We run public parcel-sorting centres and buy by open tender. We need a compact pneumatic cylinder, powered in both directions, to work stop gates, clamps and small lifts on our conveyors.

1. Size: 32 mm bore, 80 mm stroke. At 6 bar it must raise 30 kg straight up. The supply can reach 10 bar. Every load has its own guide, which also stops it turning.
2. Speed up to 1 m/s. At 10 bar it must absorb 0.4 J at either end of travel, with no metal striking metal.
3. Cylinders stand side by side at 55 mm pitch. The body may be 140 mm long, and the whole 170 mm with the rod in. Some ride on moving arms, so no more than 700 g.
4. Existing plates bolt to either end on the ISO 21287 pattern, a 32.5 mm square. We use M5 bolts right through, heads flush, or M6 screws. Rear plates have a centring spigot 14 mm across and 2 mm high.
5. Rod end: male M10 x 1.25, 22 mm long, to ISO 4395, with a lock nut. Air fittings: G1/8 to ISO 228, both on one side.
6. It must work our stock magnetic switches, set anywhere along the body and fitted from whichever side is open. Their T-slot is 5.4 mm wide at the mouth, 6.8 mm inside and 5.3 mm deep, with 1.5 mm lips.
7. Dusty halls, -10 to +60 °C, filtered air, five double strokes a minute over two shifts. Seals should need renewing no more than once a year.
8. Our workshops must be able to renew every seal with hand tools.
9. A rating label must stay readable with fittings and switches in place.
10. We take 3,000 a year at a middle price. The maker is a small turning shop. Special tooling must pay for itself at that volume, and one fitter assembles each cylinder at a bench.

---

**What the air gives, and what the ends must take**

A 32 mm bore has 804 mm² of area, so 6 bar gives 483 N going out. With a 12 mm rod the ring area is 691 mm² and the return force 415 N. Thirty kilograms weighs 294 N. If friction takes a tenth, 434 N is left pushing and 373 N pulling, so the lift works with the rod up or down.

Steady pressure is a mild load: 10 bar gives 804 N. The hard case is the end of travel. The cushion absorbs 0.4 J while the air still pushes with 804 N, which adds 0.8 J over a millimetre. That is 1.2 J in 1 mm, or 1.2 kN on average. Rubber stiffens as it squashes, so I design for a peak of 3.5 kN through cushion, cover and cover fastening.

Adjustable air cushions would absorb more. They need about 10 mm of extra length at each end, which takes the body past 140 mm. Elastic buffers it is.

**One profile for everything on the outside**

The switches need slots on all four sides, and the piston's magnet must reach them through the wall. That rules out a steel tube. I choose an aluminium 6063-T6 extrusion, anodised against wear and dust. At 3,000 a year it takes over 370 m of profile, but whether that carries a die is not yet costed. Milling seven T-slots into every body would not suit a small turning shop.

The slots set the section. Their floors lie 19.7 mm from the axis, which leaves 4 mm of wall to the bore, and 5.3 mm of slot brings the body to 50 mm square. Hoop stress at 10 bar is highest near the ends, where the corner counterbores leave 2.1 mm of wall at a radius of 16.5 mm: 1 MPa x 16.5 / 2.1 = 8 MPa. Three faces carry two slots each. On the fourth the ports sit 5 mm off the middle, which leaves room for one slot beside them.

The corner holes are 5.1 mm right through for M5 bolts, with M6 thread to 17 mm from each face and 8.8 x 5 mm counterbores that sink the M5 heads.

**Closing the ends without screws**

Separate end caps would each need a port, holes and mounting threads, and tie rods would take the corners that the mounting bolts use. So I let round covers into the barrel, and the mounting holes, ports and slots stay on one piece.

A circlip would hold such a cover. It must lie outboard of it, with a land beyond, which costs about 3 mm at each end and leaves an open pocket for dust. The body would still fit, and a circlip is quicker to remove. I prefer a 1.5 mm square lock wire, half in the cover's groove and half in the barrel's. It goes in through the air port, hooks into the cover and is drawn round by one turn of a pin spanner. It adds no length and needs no opening of its own.

The wire covers 310° and bears 0.73 mm deep in the cover, about 64 mm². At 3.5 kN that is 55 MPa, against a yield of at least 170 MPa in cover, barrel and wire. The cover's rim stops on a cone in the barrel, so the two grooves line up by themselves. The wire's play lets the cover move out about 0.1 mm under pressure. Its face starts 0.3 mm below the barrel's, so it never lifts a mounting plate.

The port is tapped through into the cover's 33 mm seat. The cover ends 10.5 mm in and the port runs to 13.4 mm, which leaves an opening of at least 13 mm² into the chamber, counted inside the thread's 8.8 mm core. At 1 m/s the air passes at no more than 804 / 13 = 62 m/s, which is no throttle. The cover's O-ring lies outboard of the port, so it never drags over the hole. The seat runs to 13.5 mm and is wider than the piston seals' free lips (32.7 mm), so they pass port and groove untouched. A 30° step then leads them into the bore.

**A short piston with a magnet inside**

A ring magnet cannot enter a one-piece piston unless it is bonded in. I split the piston: a front half with both lip seals and the guide ring, and a cap that closes the magnet's pocket. The cap's hub passes through the magnet and bears on the pocket's floor, so the clamp load bypasses the brittle ring.

The M8 nut is tightened to 10 N m, which gives 10 / (0.2 x 0.008) = 6.2 kN. When the extending piston hits its buffer, the rod pulls on the nut with 3.5 - 0.8 = 2.7 kN, so the joint stays closed. The preload puts about 133 MPa on the rod's shoulder seat in the aluminium; a retracting blow makes it (6.2 + 2.8) kN / 47 mm² = 191 MPa, against 240 MPa yield.

The rod is stainless 303, ground to 11.96 mm. It runs in an oil-filled bronze bush in the front cover, behind a combined seal and wiper. The guide ring sits behind both piston seals, as far from the bush as the piston allows: 97 mm with the rod in, only 17 mm with it out. A stray 30 N across the extended tip becomes 30 x 119.5 / 17.2 = 208 N on the ring, or 1.4 MPa. Plain PTFE takes about 3.4 MPa, so that is tolerable as an accident, not as a duty.

**Stopping in 1.5 mm**

Each piston face holds a polyurethane buffer, snapped into an undercut and standing 1.5 mm proud. I estimate 1 mm of squash at the rated blow and somewhat more when warm. Four notches let air under the piston when it starts from rest. One small mould serves both ends.

The length now adds up: front cover 13.5, piston with buffers 20.5, stroke 80 and rear cover 10.5 make 124.5 mm.

**Bench work**

The covers, piston pieces and rod are turned. Seals, O-rings, bush, magnet, guide ring and nuts are bought. The fitter presses in the bush, snaps in the rod seal, and stacks the piston on the rod. The rear cover goes in first and is wound tight through the open bore. The piston follows through a sleeve that covers the seat's groove and port, then the front cover and its wire. Each cylinder is cycled and leak-tested. There are no cables on it; hoses leave from one face and switch leads lie in the slots.

For service, the wire's tail is lifted in the port and a turn back feeds it out. The lip seals change without undoing the piston nut; only the small O-ring inside needs that.

**Against the brief**

- 30 kg at 6 bar: met, 434 N pushing and 373 N pulling against 294 N.
- 10 bar: met by stress in the barrel (3 x 8 = 24 MPa at the port's edge), the wire and the rear cover's 1.5 mm web (0.75 x 1 x (8 / 1.5)² = 21 MPa), against fatigue strengths of about 70 MPa (6063-T6) and 95 MPa (6061-T6); leak test on each cylinder.
- 1 m/s: the air passage allows it; to be tested.
- 0.4 J without metal contact: to be tested, hot and cold. With the cylinder's own 0.15 kg of moving pieces, it allows a load of 30 kg at 0.16 m/s, or 0.65 kg at 1 m/s. Faster heavy loads need the machine's own shock absorbers.
- Space: met, 50 mm wide, 124.5 mm body, 153.5 mm with the rod in (55, 140 and 170 allowed).
- Mass: met, about 0.6 kg of the 0.7 allowed (barrel 410 g, rod 115 g, the rest about 80 g).
- Mounting, rod thread, ports and slots: met, 32.5 mm square, M10 x 1.25 x 22 with lock nut, G1/8 on one face, slots 5.4 / 6.8 / 5.3 mm.
- Spigot: the recess is deep enough (2.5 mm for 2), but both are 14 mm across, so the recess still needs a plus tolerance.
- Switches: they fit the slots; whether the magnet works them through the wall is to be tested.
- Dust, -10 to +60 °C and a year between seal changes, at 5 x 60 x 16 = 4,800 double strokes a day: to be tested.
- Seals renewed with hand tools: to be tested. It takes a pin spanner, plain spanners for the piston nut, thread locker, and the fitter's sleeve and wire guide. The rear cover comes out only after the piston.
- Label: met for place (its print is not in the model yet), on the flat of the port face, midway between the two ports and beside the slot, where no fitting, switch or neighbour covers it. On a rounded edge, a neighbour at 55 mm pitch, only 5 mm away, would partly hide it.
- Price and tooling: not costed; one die and one small mould, whose quotes must be set against 3,000 a year.
- Bench assembly by one fitter: to be tested; winding the wire takes practice.

Two weak spots remain. The short bearing span means the load's guide must be true; how true has still to be worked out. And while the rear buffer is squashed, the guide ring overhangs the end of the bore by about 1 mm. Ending ring and groove 1.5 mm further forward would cure that; the change is open.

design.py (build123d, millimetres) builds the pieces and their assembly, and ends with product, the parts list, where each made piece names the folder of its shop programs. Its other words: bodies: what moves as one, the first standing still; joins: how the copies of a body hold; joints: a tree, each at 0 in the pose drawn; holds_by: the pair that keeps a setting, or hand, or load; flexible: thin and springy; stops: copies that meet at the end of a range; order: each copy with the way it comes from, and how far; show: about six seconds of the product at work; in_place: wound, tied or threaded where it sits; yearly: how many are made in a year; spec: the ratings, loads, sizes and flows of such a product; drives: what moves each axis; tools: tool points with their payload.

FILE: design.py
"""Compact double-acting air cylinder, bore 32, stroke 80, with magnetic piston and male rod thread."""

from math import asin, cos, degrees, pi, radians, tan

from build123d import *


BORE = 32
STROKE = 80
WORKING_BAR = 6
HIGHEST_BAR = 10
TOP_SPEED = 1000  # mm/s, the limit of the seals
PAYLOAD = 30  # kg
IMPACT_FORCE = 3500  # N, the rated 0.4 J on a buffer at 10 bar
EDGE_BREAK = 0.2
CHAMFER = 0.3
LEAD_ANGLE = 30  # lead-ins that a seal passes

# Barrel profile
BARREL_WIDTH = 50
BARREL_LENGTH = 44.5 + STROKE
CORNER_RADIUS = 9
PROFILE_RADIUS = 0.4
SLOT_OFFSET = 6.6  # T-slots for 6 mm cylinder switches
SLOT_WIDTH = 6.8
SLOT_MOUTH = 5.4
SLOT_DEPTH = 5.3
SLOT_LIP = 1.5
LIP_RADIUS = 0.25
FLUTE_WIDTH = 3.2  # the groove between two slots
FLUTE_DEPTH = 3.7
FLUTE_RADIUS = 1.2

# Corner holes: ISO 21287 pattern, M6 from both ends or M5 bolts right through
HOLE_PITCH = 32.5
HOLE_CORE = 5.1  # drilled
HOLE_THREAD = 6
HOLE_THREAD_DEPTH = 17
COUNTERBORE_D = 8.8
COUNTERBORE_DEPTH = 5

# Ports: G1/8 to ISO 228, tapped right through into the cover seats, which gives more than the 7.4 of full thread of ISO 16030
PORT_THREAD = 9.728
PORT_PITCH = 0.907
PORT_CORE = 8.8
PORT_FROM_END = 8.5
PORT_OFFSET = -5
PORT_DEPTH = 12  # below the spot face; clears the seat's curve
PORT_MOUTH = 10.3
SPOT_FACE_D = 18.5
SPOT_FACE_DEPTH = 0.2

# Cover seats, alike at both ends; depths count from the barrel's end face
MOUTH_D = 35.6
MOUTH_DEPTH = 1.2
SEAT_LEAD_D = 33.7  # the cone that leads the O-ring in and stops the cover's rim
SEAT_D = 33  # wider than the piston's free lips
SEAT_DEPTH = 13.5  # past the port, to the conical step that leads the lips into the bore

# Each cover is keyed by a soft square lock wire, half in its groove and half in the barrel's. The wire is opened out, hooked into
# the cover through the port, and drawn in by one turn of the cover. With its tail lifted into the port, a turn back feeds it out
RING_WIRE = 1.5
RING_AT = 7.5
RING_PLAY = 0.1
RING_ARC = 310  # leaves the port open, where both ends can be seen
HOOK_RADIUS = 1.5
HOOK_LENGTH = 3.5
HOOK_PAST_TOP = 5  # degrees; where the hook ends up, beside the port
HOOK_HOLE_D = 3
HOOK_HOLE_DEPTH = 4.5
PIN_HOLE_D = 3  # two for the pin spanner that turns the cover
PIN_HOLE_DEPTH = 3
PIN_HOLE_PITCH = 25

# O-rings, squeezed 20 %
ORING_SQUEEZE = 0.2
COVER_ORING_BORE = 31
COVER_ORING_CORD = 1.2
COVER_ORING_GROOVE_WIDTH = 1.5
PISTON_ORING_CORD = 1.5
PISTON_ORING_SEAT_DEPTH = 2  # an open counterbore, which the piston cap closes

# Covers; depths count from the barrel's end face
COVER_FACE_AT = 0.3
COVER_FACE_D = 29.5
COVER_RIM_D = 33.4
COVER_D = SEAT_D - 0.04  # the pilot
COVER_ORING_AT = 1.8  # outboard of the port, so that it passes neither port nor groove
COVER_LENGTH = 10.5  # the port opens past the pilot's end
COVER_LEAD = 0.5
NOSE_D = 26  # air flows round the front cover's nose, whose flat end leaves the buffer room to bulge inward
RECESS_D = 14  # centring recess
RECESS_DEPTH = 2.5
NUT_POCKET_D = 16
NUT_POCKET_DEPTH = 6.2
ROD_HOLE = 12.4
WIPER_STEP_D = 15.5
ROD_SEAL_AT = 1.5
ROD_SEAL_GROOVE_D = 18.1
ROD_SEAL_GROOVE_WIDTH = 4.2

# Rod bush, with its bore as fitted
BUSH_D = 14
BUSH_LENGTH = 8
BUSH_AT = 6.5  # its shoulder in the front cover
BUSH_PRESS = 0.04

# Lip seals; drawn free, with straight flanks
LIP_SQUEEZE = 0.35
LIP_THICKNESS = 0.8
LIP_BEVEL = 0.4
HEEL_HEIGHT = 1.5
HEEL_PLAY = 0.25
ROD_SEAL_WIDTH = 6
ROD_SEAL_BODY = 4
PISTON_SEAL_WIDTH = 3.25

# Piston rod
ROD_SIZE = 12
ROD_D = ROD_SIZE - 0.04
ROD_STANDOUT = 7  # shoulder ahead of the barrel when retracted
ROD_THREAD = 10  # M10 x 1.25 rod end to ISO 4395
ROD_PITCH = 1.25
ROD_THREAD_LENGTH = 22
RELIEF_D = 8.2
RELIEF_WIDTH = 2.65
NECK_D = 11.2  # the flats lie on a neck that passes the rod seal's free lip untouched
ROD_LEAD_ANGLE = 20  # an unbroken cone behind the flats eases the seal on
FLATS = 10
FLATS_LENGTH = 4.5
TIP_CHAMFER = 0.9

# Piston end of the rod: a pilot that ends in M8-6g
SPIGOT_SIZE = 8
SPIGOT_D = SPIGOT_SIZE - 0.03
SPIGOT_LENGTH = 20.5
SPIGOT_PITCH = 1.25
SPIGOT_THREAD_LENGTH = 9.8

# Piston: the front half carries both seals and, as far from the bush as it can lie, the guide ring; a cap shuts the magnet in.
# Depths count from each piece's outer face
HALF_LENGTH = 16
CAP_LENGTH = 6.9
PISTON_D = 31
FLANGE_WIDTH = 1.2
HEEL_LAND_D = 31.4  # between the heels of the two seals
HEEL_LAND_WIDTH = 1.2
SEAL_ROOT_D = 24
SEAL_GROOVE_WIDTH = 3.5
GUIDE_LAND_WIDTH = 0.8
GUIDE_SEAT_D = 30  # backs the guide ring over its whole width
GUIDE_GROOVE_WIDTH = 5
MAGNET_POCKET_DEPTH = 5.4
CLAMP_FACE = 3  # where the rod's shoulder or the nut bears
CLAMP_SEAT_D = 15.5  # clears the nut's corners, and leaves a ledge for the buffer to spread on
DISH_D = 21
DISH_DEPTH = 2
UNDERCUT_D = 22
UNDERCUT_WIDTH = 1.1

# Magnet and guide ring
MAGNET_D = 27
MAGNET_BORE = 20
MAGNET_WIDTH = 3
MAGNET_PLAY = 0.2
GUIDE_D = BORE - 0.06
GUIDE_WIDTH = 4.8
GUIDE_GAP = 1.5
GUIDE_GAP_ANGLE = 30

# Buffer, 95 Shore A, takes 0.4 J
BUFFER_PROUD = 1.5
BUFFER_BORE = 16.5
BUFFER_D = DISH_D - 0.1
BUFFER_FOOT_D = 21.8
BUFFER_FOOT = 1
BUFFER_DRAFT = 1
NOTCHES = 4  # let the air under the piston at rest
NOTCH_WIDTH = 2
NOTCH_DEPTH = 0.8
NOTCH_DRAFT = 5

# Nuts: across flats, height
LOCK_NUT = (16, 5)  # ISO 4035; it runs free until it is jammed against the load's fitting
LOCK_NUT_TURN = 40
PISTON_NUT = (13, 8)  # UNI 5587, with thread locker; 10 N m gives 6 kN, twice the rod's pull in a blow
NUT_COUNTERSINK = 0.4

# Blank rating label, on the port face, midway between the ports
LABEL_LENGTH = 18
LABEL_WIDTH = 10
LABEL_THICKNESS = 0.1

# Sizes that follow
HALF_WIDTH = BARREL_WIDTH / 2
LEAD_SLOPE = tan(radians(LEAD_ANGLE))
STEP_LENGTH = (SEAT_D - BORE) / 2 / LEAD_SLOPE
PORT_FACE = HALF_WIDTH - SPOT_FACE_DEPTH
PORTS_AT = (PORT_FROM_END, BARREL_LENGTH - PORT_FROM_END)
SEAT_AT = MOUTH_DEPTH + (SEAT_LEAD_D - SEAT_D) / 2 / LEAD_SLOPE
RING_RADIUS = SEAT_D / 2
RING_GROOVE_WIDTH = RING_WIRE + RING_PLAY
RING_GROOVE_AT = RING_AT - RING_GROOVE_WIDTH / 2
RING_GROOVE_D = SEAT_D + RING_WIRE + 2 * RING_PLAY
COVER_RING_ROOT = SEAT_D - RING_WIRE
HOOK_TIP = RING_RADIUS - HOOK_LENGTH
HOOK_BLEND = degrees(asin(HOOK_RADIUS / (RING_RADIUS - HOOK_RADIUS)))
HOOK_ROOT = (RING_RADIUS - HOOK_RADIUS) * cos(radians(HOOK_BLEND))
COVER_RIM_AT = SEAT_AT - (COVER_RIM_D - SEAT_D) / 2 / LEAD_SLOPE
COVER_PILOT_AT = SEAT_AT + (SEAT_D - COVER_D) / 2 / LEAD_SLOPE
COVER_ORING_ROOT = SEAT_D - 2 * COVER_ORING_CORD * (1 - ORING_SQUEEZE)
COVER_ORING_MIDDLE = COVER_ORING_AT + COVER_ORING_GROOVE_WIDTH / 2
HEEL_LAND_AT = FLANGE_WIDTH + SEAL_GROOVE_WIDTH
SEAL_GROOVES_AT = (FLANGE_WIDTH, HEEL_LAND_AT + HEEL_LAND_WIDTH)
GUIDE_GROOVE_AT = HALF_LENGTH - GUIDE_LAND_WIDTH - GUIDE_GROOVE_WIDTH
MAGNET_POCKET_D = MAGNET_D + MAGNET_PLAY
POCKET_FLOOR = HALF_LENGTH - MAGNET_POCKET_DEPTH
PISTON_ORING_SEAT_D = SPIGOT_SIZE + 2 * PISTON_ORING_CORD * (1 - ORING_SQUEEZE)
PISTON_ORING_AT = POCKET_FLOOR - PISTON_ORING_SEAT_DEPTH
PISTON_ORING_LEAD = CHAMFER / LEAD_SLOPE
HUB_D = MAGNET_BORE - MAGNET_PLAY
HUB_HEIGHT = MAGNET_WIDTH + MAGNET_PLAY
BUFFER_HEIGHT = DISH_DEPTH + BUFFER_PROUD
CAP_AT = BARREL_LENGTH - COVER_LENGTH - BUFFER_PROUD
PISTON_AT = CAP_AT - CAP_LENGTH - POCKET_FLOOR
GUIDE_AT = PISTON_AT + GUIDE_GROOVE_AT + GUIDE_GROOVE_WIDTH / 2
FRONT_NOSE_AT = PISTON_AT - BUFFER_PROUD - STROKE
ROD_TIP = -ROD_STANDOUT - ROD_THREAD_LENGTH
ROD_SHOULDER = PISTON_AT + CLAMP_FACE - ROD_TIP
ROD_LENGTH = ROD_SHOULDER + SPIGOT_LENGTH
NECK_END = ROD_THREAD_LENGTH + FLATS_LENGTH
ROD_LEAD_SLOPE = tan(radians(ROD_LEAD_ANGLE))

ON_FLOOR = (Align.CENTER, Align.CENTER, Align.MIN)


def turned(points, mode=Mode.ADD):
    """Revolves the outline of (diameter, z) points about Z, in the part being built."""
    with BuildSketch(Plane.XZ) as outline:
        Polygon([(d / 2, z) for d, z in points], align=None)
    return revolve(outline.sketch, Axis.Z, mode=mode)


def groove(inner_d, outer_d, at, width):
    """Cuts a square groove about Z, in the part being built."""
    turned([(inner_d, at), (outer_d, at), (outer_d, at + width), (inner_d, at + width)], Mode.SUBTRACT)


def rim(part, d, z):
    """The circular edges of that diameter at that height."""
    circles = part.edges().filter_by(GeomType.CIRCLE)
    return [e for e in circles if abs(2 * e.radius - d) < 1e-3 and abs(e.arc_center.Z - z) < 1e-3]


def barrel_profile():
    """The outside of the extrusion: ports on +Y, a pair of slots on each other face."""
    slot_floor = HALF_WIDTH - SLOT_DEPTH
    with BuildSketch() as slot:
        with Locations((0, slot_floor)):
            Rectangle(SLOT_WIDTH, SLOT_DEPTH - SLOT_LIP, align=(Align.CENTER, Align.MIN))
            fillet(slot.vertices(), PROFILE_RADIUS)
            Rectangle(SLOT_MOUTH, 2 * SLOT_DEPTH, align=(Align.CENTER, Align.MIN))
        fillet([v for v in slot.vertices() if abs(v.Y - HALF_WIDTH + SLOT_LIP) + abs(abs(v.X) - SLOT_MOUTH / 2) < 1e-6], LIP_RADIUS)
    with BuildSketch() as channels:
        with Locations((-SLOT_OFFSET, 0), (SLOT_OFFSET, 0)):
            add(slot.sketch)
        with Locations((0, HALF_WIDTH)):
            RectangleRounded(FLUTE_WIDTH, 2 * FLUTE_DEPTH, FLUTE_RADIUS)
    with BuildSketch() as profile:
        RectangleRounded(BARREL_WIDTH, BARREL_WIDTH, CORNER_RADIUS)
        with PolarLocations(0, 3, start_angle=90, angular_range=270):
            add(channels.sketch, mode=Mode.SUBTRACT)
        with Locations((SLOT_OFFSET, 0)):
            add(slot.sketch, mode=Mode.SUBTRACT)
        mouths = [v for v in profile.vertices() if max(abs(v.X), abs(v.Y)) > HALF_WIDTH - 1e-6 and min(abs(v.X), abs(v.Y)) < SLOT_OFFSET + SLOT_WIDTH / 2]
        fillet(mouths, PROFILE_RADIUS)
    return profile.sketch


def make_barrel():
    """Front face at z = 0, ports on +Y."""
    seat = [(0, 0), (MOUTH_D + 2 * EDGE_BREAK, 0), (MOUTH_D, EDGE_BREAK), (MOUTH_D, MOUTH_DEPTH), (SEAT_LEAD_D, MOUTH_DEPTH),
            (SEAT_D, SEAT_AT), (SEAT_D, SEAT_DEPTH), (BORE, SEAT_DEPTH + STEP_LENGTH), (0, SEAT_DEPTH + STEP_LENGTH)]
    ends = (Plane.XY.reverse(), Plane.XY.offset(BARREL_LENGTH))
    with BuildPart() as barrel:
        extrude(barrel_profile(), BARREL_LENGTH, dir=(0, 0, 1))
        Cylinder(BORE / 2, BARREL_LENGTH, align=ON_FLOOR, mode=Mode.SUBTRACT)
        turned(seat, Mode.SUBTRACT)
        turned([(d, BARREL_LENGTH - depth) for d, depth in seat], Mode.SUBTRACT)
        for ring_at in (RING_AT, BARREL_LENGTH - RING_AT):
            groove(BORE, RING_GROOVE_D, ring_at - RING_GROOVE_WIDTH / 2, RING_GROOVE_WIDTH)
        with GridLocations(HOLE_PITCH, HOLE_PITCH, 2, 2):
            Cylinder(HOLE_CORE / 2, BARREL_LENGTH, align=ON_FLOOR, mode=Mode.SUBTRACT)
        with Locations(*ends), GridLocations(HOLE_PITCH, HOLE_PITCH, 2, 2):
            CounterBoreHole(HOLE_THREAD / 2, COUNTERBORE_D / 2, COUNTERBORE_DEPTH, HOLE_THREAD_DEPTH)
        chamfer(rim(barrel, COUNTERBORE_D, 0) + rim(barrel, COUNTERBORE_D, BARREL_LENGTH), EDGE_BREAK)
        with Locations(*(Plane((PORT_OFFSET, PORT_FACE, at), z_dir=(0, 1, 0)) for at in PORTS_AT)):
            Cylinder(SPOT_FACE_D / 2, SPOT_FACE_DEPTH, align=ON_FLOOR, mode=Mode.SUBTRACT)
            CounterSinkHole(PORT_THREAD / 2, PORT_MOUTH / 2, PORT_DEPTH, 90)
    return barrel.part


def cover_blank(pin_holes_at):
    """What both covers share. z = 0 is the barrel's end face, z runs inward, and the wire's hook goes in on +X."""
    with BuildPart() as cover:
        turned([(0, COVER_FACE_AT), (COVER_FACE_D, COVER_FACE_AT), (COVER_RIM_D, MOUTH_DEPTH), (COVER_RIM_D, COVER_RIM_AT),
                (COVER_D, COVER_PILOT_AT), (COVER_D, COVER_LENGTH), (0, COVER_LENGTH)])
        chamfer(rim(cover, COVER_D, COVER_LENGTH), COVER_LEAD)
        groove(COVER_ORING_ROOT, MOUTH_D, COVER_ORING_AT, COVER_ORING_GROOVE_WIDTH)
        groove(COVER_RING_ROOT, MOUTH_D, RING_GROOVE_AT, RING_GROOVE_WIDTH)
        with Locations(Plane((COVER_D / 2, 0, RING_AT), z_dir=(1, 0, 0))):
            Hole(HOOK_HOLE_D / 2, HOOK_HOLE_DEPTH)
        with Locations((0, 0, pin_holes_at)), GridLocations(0, PIN_HOLE_PITCH, 1, 2):
            Hole(PIN_HOLE_D / 2, PIN_HOLE_DEPTH)
    return cover.part


def make_rear_cover():
    """It goes in first, and is turned through the open bore by pin holes in its inner face"""
    blank = cover_blank(COVER_LENGTH)
    with BuildPart() as cover:
        add(blank)
        with Locations((0, 0, COVER_FACE_AT)):
            Hole(RECESS_D / 2, RECESS_DEPTH)
        with Locations((0, 0, COVER_LENGTH)):
            Hole(NUT_POCKET_D / 2, NUT_POCKET_DEPTH)
        chamfer(rim(cover, RECESS_D, COVER_FACE_AT) + rim(cover, NUT_POCKET_D, COVER_LENGTH), EDGE_BREAK)
    return cover.part


def make_front_cover():
    """Holds the rod seal and the bush"""
    blank = cover_blank(COVER_FACE_AT)
    with BuildPart() as cover:
        add(blank)
        turned([(0, COVER_LENGTH), (NOSE_D, COVER_LENGTH), (NOSE_D, FRONT_NOSE_AT), (0, FRONT_NOSE_AT)])
        with Locations((0, 0, FRONT_NOSE_AT)):
            CounterBoreHole(ROD_HOLE / 2, BUSH_D / 2, FRONT_NOSE_AT - BUSH_AT, FRONT_NOSE_AT)
        Hole(WIPER_STEP_D / 2, ROD_SEAL_AT)
        groove(0, ROD_SEAL_GROOVE_D, ROD_SEAL_AT, ROD_SEAL_GROOVE_WIDTH)
        chamfer(rim(cover, BUSH_D, FRONT_NOSE_AT) + rim(cover, WIPER_STEP_D, COVER_FACE_AT) + rim(cover, NOSE_D, FRONT_NOSE_AT), CHAMFER)
    return cover.part


def make_retaining_ring():
    """Soft square lock wire as it lies round a cover, with its hook on +X"""
    with BuildPart() as ring:
        with BuildLine() as path:
            Line((HOOK_TIP, 0), (HOOK_ROOT, 0))
            CenterArc((HOOK_ROOT, HOOK_RADIUS), HOOK_RADIUS, -90, 90 + HOOK_BLEND)
            CenterArc((0, 0), RING_RADIUS, HOOK_BLEND, RING_ARC)
        with BuildSketch(Plane.YZ.offset(HOOK_TIP)):
            Rectangle(RING_WIRE, RING_WIRE)
        sweep(path=path.wire())
    return ring.part


def make_piston_rod():
    """Threaded tip at z = 0, piston spigot at the top."""
    collar = ROD_THREAD_LENGTH
    with BuildPart() as rod:
        turned([(0, 0), (ROD_THREAD, 0), (ROD_THREAD, collar), (NECK_D, collar), (NECK_D, NECK_END),
                (ROD_D, NECK_END + (ROD_D - NECK_D) / 2 / ROD_LEAD_SLOPE), (ROD_D, ROD_SHOULDER),
                (SPIGOT_D, ROD_SHOULDER), (SPIGOT_D, ROD_LENGTH), (0, ROD_LENGTH)])
        chamfer(rim(rod, ROD_D, ROD_SHOULDER), EDGE_BREAK)
        groove(RELIEF_D, ROD_D, collar - RELIEF_WIDTH, RELIEF_WIDTH)
        chamfer(rim(rod, ROD_THREAD, 0) + rim(rod, SPIGOT_D, ROD_LENGTH), TIP_CHAMFER)
        with Locations((0, 0, collar)), PolarLocations(FLATS / 2, 2):
            Box(ROD_D, ROD_D, FLATS_LENGTH, align=(Align.MIN, Align.CENTER, Align.MIN), mode=Mode.SUBTRACT)
    return rod.part


def dish(part):
    """Cuts the buffer's dish, the clamp face and the rod's hole from z = 0, in the part being built."""
    with Locations(Plane.XY.reverse()):
        CounterBoreHole(CLAMP_SEAT_D / 2, DISH_D / 2, DISH_DEPTH, CLAMP_FACE)
        Hole(SPIGOT_SIZE / 2)
    groove(0, UNDERCUT_D, DISH_DEPTH - UNDERCUT_WIDTH, UNDERCUT_WIDTH)
    chamfer(rim(part, DISH_D, 0) + rim(part, SPIGOT_SIZE, CLAMP_FACE), CHAMFER)


def make_piston_half():
    """Front face at z = 0; the magnet's pocket lies under the guide ring's seat"""
    with BuildPart() as half:
        Cylinder(PISTON_D / 2, HALF_LENGTH, align=ON_FLOOR)
        with Locations((0, 0, HEEL_LAND_AT)):
            Cylinder(HEEL_LAND_D / 2, HEEL_LAND_WIDTH, align=ON_FLOOR)
        for at in SEAL_GROOVES_AT:
            groove(SEAL_ROOT_D, BORE, at, SEAL_GROOVE_WIDTH)
        groove(GUIDE_SEAT_D, BORE, GUIDE_GROOVE_AT, GUIDE_GROOVE_WIDTH)
        dish(half)
        turned([(0, HALF_LENGTH), (MAGNET_POCKET_D, HALF_LENGTH), (MAGNET_POCKET_D, POCKET_FLOOR), (PISTON_ORING_SEAT_D + 2 * CHAMFER, POCKET_FLOOR),
                (PISTON_ORING_SEAT_D, POCKET_FLOOR - PISTON_ORING_LEAD), (PISTON_ORING_SEAT_D, PISTON_ORING_AT), (0, PISTON_ORING_AT)], Mode.SUBTRACT)
        chamfer(rim(half, PISTON_D, 0) + rim(half, PISTON_D, HALF_LENGTH) + rim(half, MAGNET_POCKET_D, HALF_LENGTH), CHAMFER)
    return half.part


def make_piston_cap():
    """Rear face at z = 0; its hub passes through the magnet and bears on the pocket's floor"""
    with BuildPart() as cap:
        Cylinder(MAGNET_D / 2, CAP_LENGTH - HUB_HEIGHT, align=ON_FLOOR)
        Cylinder(HUB_D / 2, CAP_LENGTH, align=ON_FLOOR)
        dish(cap)
        chamfer(rim(cap, MAGNET_D, 0) + rim(cap, MAGNET_D, CAP_LENGTH - HUB_HEIGHT) + rim(cap, HUB_D, CAP_LENGTH) + rim(cap, SPIGOT_SIZE, CAP_LENGTH), CHAMFER)
    return cap.part


def make_buffer():
    """End cushion; its foot at z = 0 snaps into the piston's undercut"""
    taper = 2 * tan(radians(BUFFER_DRAFT))
    with BuildPart() as buffer:
        turned([(BUFFER_BORE + taper * BUFFER_HEIGHT, 0), (BUFFER_D, 0), (BUFFER_FOOT_D, BUFFER_FOOT / 2), (BUFFER_FOOT_D, BUFFER_FOOT),
                (BUFFER_D, BUFFER_FOOT), (BUFFER_D - taper * (BUFFER_HEIGHT - BUFFER_FOOT), BUFFER_HEIGHT), (BUFFER_BORE, BUFFER_HEIGHT)])
        with BuildSketch(Plane.XY.offset(BUFFER_HEIGHT)), PolarLocations(BUFFER_D / 2, NOTCHES):
            Rectangle(BUFFER_D / 2, NOTCH_WIDTH)
        extrude(amount=-NOTCH_DEPTH, taper=NOTCH_DRAFT, mode=Mode.SUBTRACT)
    return buffer.part


def u_cup(inner_d, outer_d, width):
    """The outline of a lip seal between two diameters; it opens toward +Z."""
    web, edge, tip = HEEL_HEIGHT, width - LIP_BEVEL, width
    inner_lip, outer_lip = inner_d - 2 * LIP_SQUEEZE, outer_d + 2 * LIP_SQUEEZE
    inner_heel, outer_heel = inner_d + 2 * HEEL_PLAY, outer_d - 2 * HEEL_PLAY
    return [(outer_heel, 0), (outer_heel, web), (outer_lip, edge), (outer_d, tip), (outer_lip - 3 * LIP_THICKNESS, tip),
            (outer_heel - 2.5 * LIP_THICKNESS, web), (inner_heel + 2.5 * LIP_THICKNESS, web),
            (inner_lip + 3 * LIP_THICKNESS, tip), (inner_d, tip), (inner_lip, edge), (inner_heel, web), (inner_heel, 0)]


def make_piston_seal():
    """Heel at z = 0"""
    with BuildPart() as seal:
        turned(u_cup(SEAL_ROOT_D, BORE, PISTON_SEAL_WIDTH))
    return seal.part


def make_rod_seal():
    """Heel at z = 0, wiper lip below it"""
    wiper = ROD_SEAL_BODY - ROD_SEAL_WIDTH
    with BuildPart() as seal:
        turned(u_cup(ROD_SIZE, ROD_SEAL_GROOVE_D, ROD_SEAL_BODY)
               + [(ROD_SIZE - LIP_SQUEEZE, wiper), (ROD_SIZE + LIP_THICKNESS, wiper), (WIPER_STEP_D - 2 * HEEL_PLAY, wiper / 3), (WIPER_STEP_D - 2 * HEEL_PLAY, 0)])
    return seal.part


def o_ring(bore, cord):
    with BuildPart() as ring:
        Torus((bore + cord) / 2, cord / 2)
    return ring.part


def make_cover_o_ring():
    return o_ring(COVER_ORING_BORE, COVER_ORING_CORD)


def make_piston_o_ring():
    return o_ring(SPIGOT_SIZE, PISTON_ORING_CORD)


def make_rod_bush():
    with BuildPart() as bush:
        Cylinder((BUSH_D + BUSH_PRESS) / 2, BUSH_LENGTH, align=ON_FLOOR)
        Hole(ROD_SIZE / 2, BUSH_LENGTH)
        chamfer(bush.edges().filter_by(GeomType.CIRCLE), CHAMFER)
    return bush.part


def make_magnet():
    with BuildPart() as magnet:
        Cylinder(MAGNET_D / 2, MAGNET_WIDTH)
        Hole(MAGNET_BORE / 2, MAGNET_WIDTH)
    return magnet.part


def make_guide_ring():
    with BuildPart() as ring:
        Cylinder(GUIDE_D / 2, GUIDE_WIDTH)
        Hole(GUIDE_SEAT_D / 2, GUIDE_WIDTH)
        with Locations((0, GUIDE_D / 2)):
            Box(GUIDE_GAP, GUIDE_WIDTH, 2 * GUIDE_WIDTH, rotation=(0, GUIDE_GAP_ANGLE, 0), mode=Mode.SUBTRACT)
    return ring.part


def hex_nut(thread, across_flats, height):
    bevel = across_flats / 2 * LEAD_SLOPE / 2
    with BuildPart() as nut:
        with BuildSketch():
            RegularPolygon(across_flats / 2, 6, major_radius=False)
        extrude(amount=height)
        turned([(thread, 0), (across_flats, 0), (1.5 * across_flats, bevel), (1.5 * across_flats, height - bevel),
                (across_flats, height), (thread, height)], Mode.INTERSECT)
        chamfer(rim(nut, thread, 0) + rim(nut, thread, height), NUT_COUNTERSINK)
    return nut.part


def make_lock_nut():
    return hex_nut(ROD_THREAD, *LOCK_NUT)


def make_piston_nut():
    return hex_nut(SPIGOT_SIZE, *PISTON_NUT)


def make_label():
    """Flat film, with its glued side at z = 0"""
    with BuildPart() as label:
        Box(LABEL_LENGTH, LABEL_WIDTH, LABEL_THICKNESS, align=ON_FLOOR)
    return label.part


def rearward(x, turn=0):
    """A place on the bore's centre line, with the piece's Z toward the rear and its Y up."""
    return Location(Plane((x, 0, HALF_WIDTH), x_dir=(0, 1, 0), z_dir=(1, 0, 0))) * Rot(0, 0, turn)


def forward(x, turn=0):
    """The same, with the piece's Z toward the rod end."""
    return Location(Plane((x, 0, HALF_WIDTH), x_dir=(0, -1, 0), z_dir=(-1, 0, 0))) * Rot(0, 0, turn)


if __name__ == "__main__":
    piston_seal, buffer = make_piston_seal(), make_buffer()
    cover_o_ring, retaining_ring = make_cover_o_ring(), make_retaining_ring()
    assembly = Compound(children=[
        rearward(0) * make_barrel(),  # Barrel-1
        rearward(0, 90 - HOOK_PAST_TOP) * make_front_cover(),  # Front cover-1
        forward(BARREL_LENGTH, 90 + HOOK_PAST_TOP) * make_rear_cover(),  # Rear cover-1
        forward(BARREL_LENGTH - RING_AT, 90 + HOOK_PAST_TOP) * retaining_ring,  # Retaining ring-1
        forward(RING_AT, 90 + HOOK_PAST_TOP) * retaining_ring,  # Retaining ring-2
        rearward(COVER_ORING_MIDDLE) * cover_o_ring,  # Cover O-ring-1
        forward(BARREL_LENGTH - COVER_ORING_MIDDLE) * cover_o_ring,  # Cover O-ring-2
        rearward(BUSH_AT) * make_rod_bush(),  # Rod bush-1
        rearward(ROD_SEAL_AT) * make_rod_seal(),  # Rod seal-1
        rearward(ROD_TIP) * make_piston_rod(),  # Piston rod-1
        rearward(PISTON_AT) * make_piston_half(),  # Piston half-1
        forward(CAP_AT) * make_piston_cap(),  # Piston cap-1
        rearward(PISTON_AT + PISTON_ORING_AT + PISTON_ORING_CORD / 2) * make_piston_o_ring(),  # Piston O-ring-1
        forward(PISTON_AT + HEEL_LAND_AT) * piston_seal,  # Piston seal-1
        rearward(PISTON_AT + HEEL_LAND_AT + HEEL_LAND_WIDTH) * piston_seal,  # Piston seal-2
        forward(PISTON_AT + DISH_DEPTH) * buffer,  # Buffer-1
        rearward(CAP_AT - DISH_DEPTH) * buffer,  # Buffer-2
        rearward(PISTON_AT + POCKET_FLOOR + MAGNET_WIDTH / 2) * make_magnet(),  # Magnet-1
        rearward(GUIDE_AT) * make_guide_ring(),  # Guide ring-1
        rearward(CAP_AT - CLAMP_FACE) * make_piston_nut(),  # Piston nut-1
        rearward(ROD_TIP + ROD_PITCH, LOCK_NUT_TURN) * make_lock_nut(),  # Lock nut-1
        Pos(BARREL_LENGTH / 2, PORT_OFFSET, BARREL_WIDTH) * make_label(),  # Label-1
    ])

FROM_FRONT, FROM_REAR = [-1, 0, 0], [1, 0, 0]
PISTON_AREA = pi * BORE ** 2 / 4
THRUST, HIGHEST_THRUST = (round(PISTON_AREA * bar / 10) for bar in (WORKING_BAR, HIGHEST_BAR))

product = {
    "name": "Compact pneumatic cylinder 32 x 80",
    "yearly": 3000,
    "pieces": {
        "Barrel": {"folder": "barrel", "material": "aluminium 6063-T6", "finish": "anodised aluminium"},
        "Front cover": {"folder": "front_cover", "material": "aluminium 6061-T6", "finish": "aluminium"},
        "Rear cover": {"folder": "rear_cover", "material": "aluminium 6061-T6", "finish": "aluminium"},
        "Retaining ring": {"folder": "retaining_ring", "material": "stainless steel 304", "finish": "stainless steel"},
        "Piston rod": {"folder": "piston_rod", "material": "stainless steel 303", "finish": "stainless steel", "threads": [
            {"male": True, "d": ROD_THREAD, "pitch": ROD_PITCH, "from": [0, 0, 0], "to": [0, 0, ROD_THREAD_LENGTH - RELIEF_WIDTH]},
            {"male": True, "d": SPIGOT_SIZE, "pitch": SPIGOT_PITCH, "from": [0, 0, ROD_LENGTH], "to": [0, 0, ROD_LENGTH - SPIGOT_THREAD_LENGTH]}]},
        "Piston half": {"folder": "piston_half", "material": "aluminium 6061-T6", "finish": "aluminium"},
        "Piston cap": {"folder": "piston_cap", "material": "aluminium 6061-T6", "finish": "aluminium"},
        "Buffer": {"folder": "buffer", "material": "TPU", "finish": "#d9c27a plastic"},
        "Cover O-ring": {"bought": "ORING 31x1.2", "material": "rubber NBR", "finish": "black rubber"},
        "Piston O-ring": {"bought": "ORING 8x1.5", "material": "rubber NBR", "finish": "black rubber"},
        "Piston seal": {"bought": "polyurethane piston lip seal 24 x 32 x 3.25", "material": "TPU", "finish": "#2f8f6b plastic", "grams": 1},
        "Rod seal": {"bought": "polyurethane rod lip seal with wiper 12 x 18.1 x 6", "material": "TPU", "finish": "#2f8f6b plastic", "grams": 0.6},
        "Rod bush": {"bought": "oil-filled sintered bronze bush 12 x 14 x 8", "material": "sintered bronze", "finish": "bronze", "grams": 2.2},
        "Magnet": {"bought": "bonded neodymium ring magnet 27 x 20 x 3, axially magnetised", "material": "bonded NdFeB", "finish": "dark grey plastic", "grams": 4.6},
        "Guide ring": {"bought": "split PTFE guide ring 30 x 32 x 4.8", "material": "PTFE", "finish": "#e8e2d0 plastic", "grams": 1, "flexible": True},
        "Piston nut": {"bought": "UNI 5587 high hexagon nut M8 x 8", "material": "steel", "finish": "zinc steel", "grams": 6, "threads": [
            {"male": False, "d": SPIGOT_SIZE, "pitch": SPIGOT_PITCH, "from": [0, 0, 0], "to": [0, 0, PISTON_NUT[1]]}]},
        "Lock nut": {"bought": "ISO4035 M10x1.25", "finish": "zinc steel"},
        "Label": {"bought": "self-adhesive polyester label 18 x 10", "material": "PET", "finish": "#d8dade plastic", "grams": 0.03},
    },
    "bodies": {
        "barrel": ["Barrel-1"],
        "piston seals": ["Piston seal-1", "Piston seal-2", "Guide ring-1"],
        "rod": ["Piston rod-1", "Piston half-1", "Piston cap-1", "Piston O-ring-1",
                "Buffer-1", "Buffer-2", "Magnet-1", "Piston nut-1", "Lock nut-1"],
    },
    "joins": [
        ["Rod bush-1", "Front cover-1", "press"],
        ["Retaining ring-1", "Rear cover-1", "linked"],  # hooked in, and wound on the cover as on a spool
        ["Retaining ring-2", "Front cover-1", "linked"],
        ["Buffer-1", "Piston half-1", "snap"],
        ["Buffer-2", "Piston cap-1", "snap"],
        ["Piston nut-1", "Piston rod-1", "glue"],  # thread locker in the thread
        ["Label-1", "Barrel-1", "glue"],
    ],
    "joints": [
        {"name": "stroke", "type": "slide", "on": "barrel", "moves": "piston seals", "at": [GUIDE_AT, 0, HALF_WIDTH], "axis": FROM_FRONT, "range": [0, STROKE]},
        {"name": "spin", "type": "hinge", "on": "piston seals", "moves": "rod", "at": [GUIDE_AT, 0, HALF_WIDTH], "axis": FROM_FRONT, "holds_by": ["Piston seal-1", "Piston half-1"]},
    ],
    "stops": [
        {"joint": "stroke", "at": 0, "between": ["Buffer-2", "Rear cover-1"]},
        {"joint": "stroke", "at": STROKE, "between": ["Buffer-1", "Front cover-1"]},
    ],
    # Supply: filtered air at 0.6 to 10 bar from the machine's 5/2 valve. The rear port extends the rod, the front port retracts it.
    "drives": [{"joint": "stroke", "by": ["Barrel-1", "Piston seal-2"], "rated": THRUST, "peak": HIGHEST_THRUST, "speed": TOP_SPEED, "brake": False}],
    # The payload is 60 % of the thrust at 6 bar. It acts along the rod only, on a guide of its own, with the barrel bolted down
    # Speed and payload are separate limits: the rod may meet either end with 0.4 J at most, which is 0.65 kg at 1 m/s or 30 kg at 0.16 m/s.
    # The machine's exhaust throttles set that speed; a load with more energy ends its travel on the machine's own shock absorbers.
    "tools": [{"on": "Piston rod-1", "at": [ROD_TIP, 0, HALF_WIDTH], "payload_kg": PAYLOAD}],
    "order": [
        {"group": "front cover", "steps": [
            {"put": ["Front cover-1"]},
            {"put": ["Rod bush-1"], "from": FROM_REAR, "travel": 15},
            {"put": ["Rod seal-1"], "from": FROM_FRONT, "travel": 10},
            {"put": ["Cover O-ring-1"], "from": FROM_REAR, "travel": 15}]},
        {"group": "rear cover", "steps": [
            {"put": ["Rear cover-1"]},
            {"put": ["Cover O-ring-2"], "from": FROM_FRONT, "travel": 15}]},
        {"group": "front half", "steps": [
            {"put": ["Piston half-1"]},
            {"put": ["Piston seal-1"], "from": FROM_FRONT, "travel": 10},
            {"put": ["Piston seal-2"], "from": FROM_REAR, "travel": 15},
            {"put": ["Guide ring-1"], "from": FROM_REAR, "travel": 10},
            {"put": ["Buffer-1"], "from": FROM_FRONT, "travel": 10}]},
        {"group": "piston", "steps": [
            {"put": ["Piston rod-1"]},
            {"put": ["@front half"], "from": FROM_REAR, "travel": 30},
            {"put": ["Piston O-ring-1"], "from": FROM_REAR, "travel": 20},  # slack over the thread, and squeezed only in its counterbore
            {"put": ["Magnet-1"], "from": FROM_REAR, "travel": 20},
            {"put": ["Piston cap-1"], "from": FROM_REAR, "travel": 20},
            {"put": ["Piston nut-1"], "from": FROM_REAR, "travel": 15},
            {"put": ["Buffer-2"], "from": FROM_REAR, "travel": 10}]},
        {"put": ["Barrel-1"]},
        {"put": ["@rear cover"], "from": FROM_REAR, "travel": 20},
        {"put": ["Retaining ring-1"], "in_place": "wound"},  # through a guide in the rear port, by one turn of the cover
        {"put": ["@piston"], "from": FROM_FRONT, "travel": 130},  # through a sleeve that lines the seat and covers its groove and port
        {"put": ["@front cover"], "from": FROM_FRONT, "travel": 50},
        {"put": ["Retaining ring-2"], "in_place": "wound"},  # through the front port
        {"put": ["Lock nut-1"], "from": FROM_FRONT, "travel": 10},
        {"put": ["Label-1"], "from": [0, 0, 1], "travel": 10},
    ],
    "show": [
        {"move": {"stroke": STROKE}, "seconds": 1.8},
        {"move": {"stroke": STROKE}, "seconds": 0.6},
        {"move": {"stroke": 0}, "seconds": 1.8},
        {"move": {"stroke": STROKE}, "seconds": 0.8},
        {"move": {"stroke": 0}, "seconds": 1},
    ],
    "spec": {
        "size": [BARREL_LENGTH - ROD_TIP, BARREL_WIDTH, BARREL_WIDTH],
        "grams": 580,
        "mates": [["Barrel-1", "G1/8"], ["Barrel-1", f"holes {HOLE_PITCH}"], ["Barrel-1", "M6"], ["Piston rod-1", "M10x1.25"]],
        "loads": [{"in": "Barrel-1", "bar": HIGHEST_BAR}, {"on": "Piston rod-1", "newtons": IMPACT_FORCE, "way": [1, 0, 0], "at": [ROD_TIP, 0, HALF_WIDTH]}],
        "work": [{"drive": "stroke", "by": "fluid", "out": "stroke", "travel": STROKE, "newtons": round(0.9 * THRUST), "rated": THRUST}],
        "flows": [  # each port to its own chamber, with the bore that 1 m/s needs
            {"of": "air", "bar": HIGHEST_BAR, "in": [PORTS_AT[0], PORT_OFFSET, BARREL_WIDTH - 2], "out": [BARREL_LENGTH / 2, 0, HALF_WIDTH + ROD_SIZE], "bore": 2.5},
            {"of": "air", "bar": HIGHEST_BAR, "in": [PORTS_AT[1], PORT_OFFSET, BARREL_WIDTH - 2], "out": [CAP_AT, 0, HALF_WIDTH - GUIDE_SEAT_D / 2], "bore": 2.5}],
    },
}
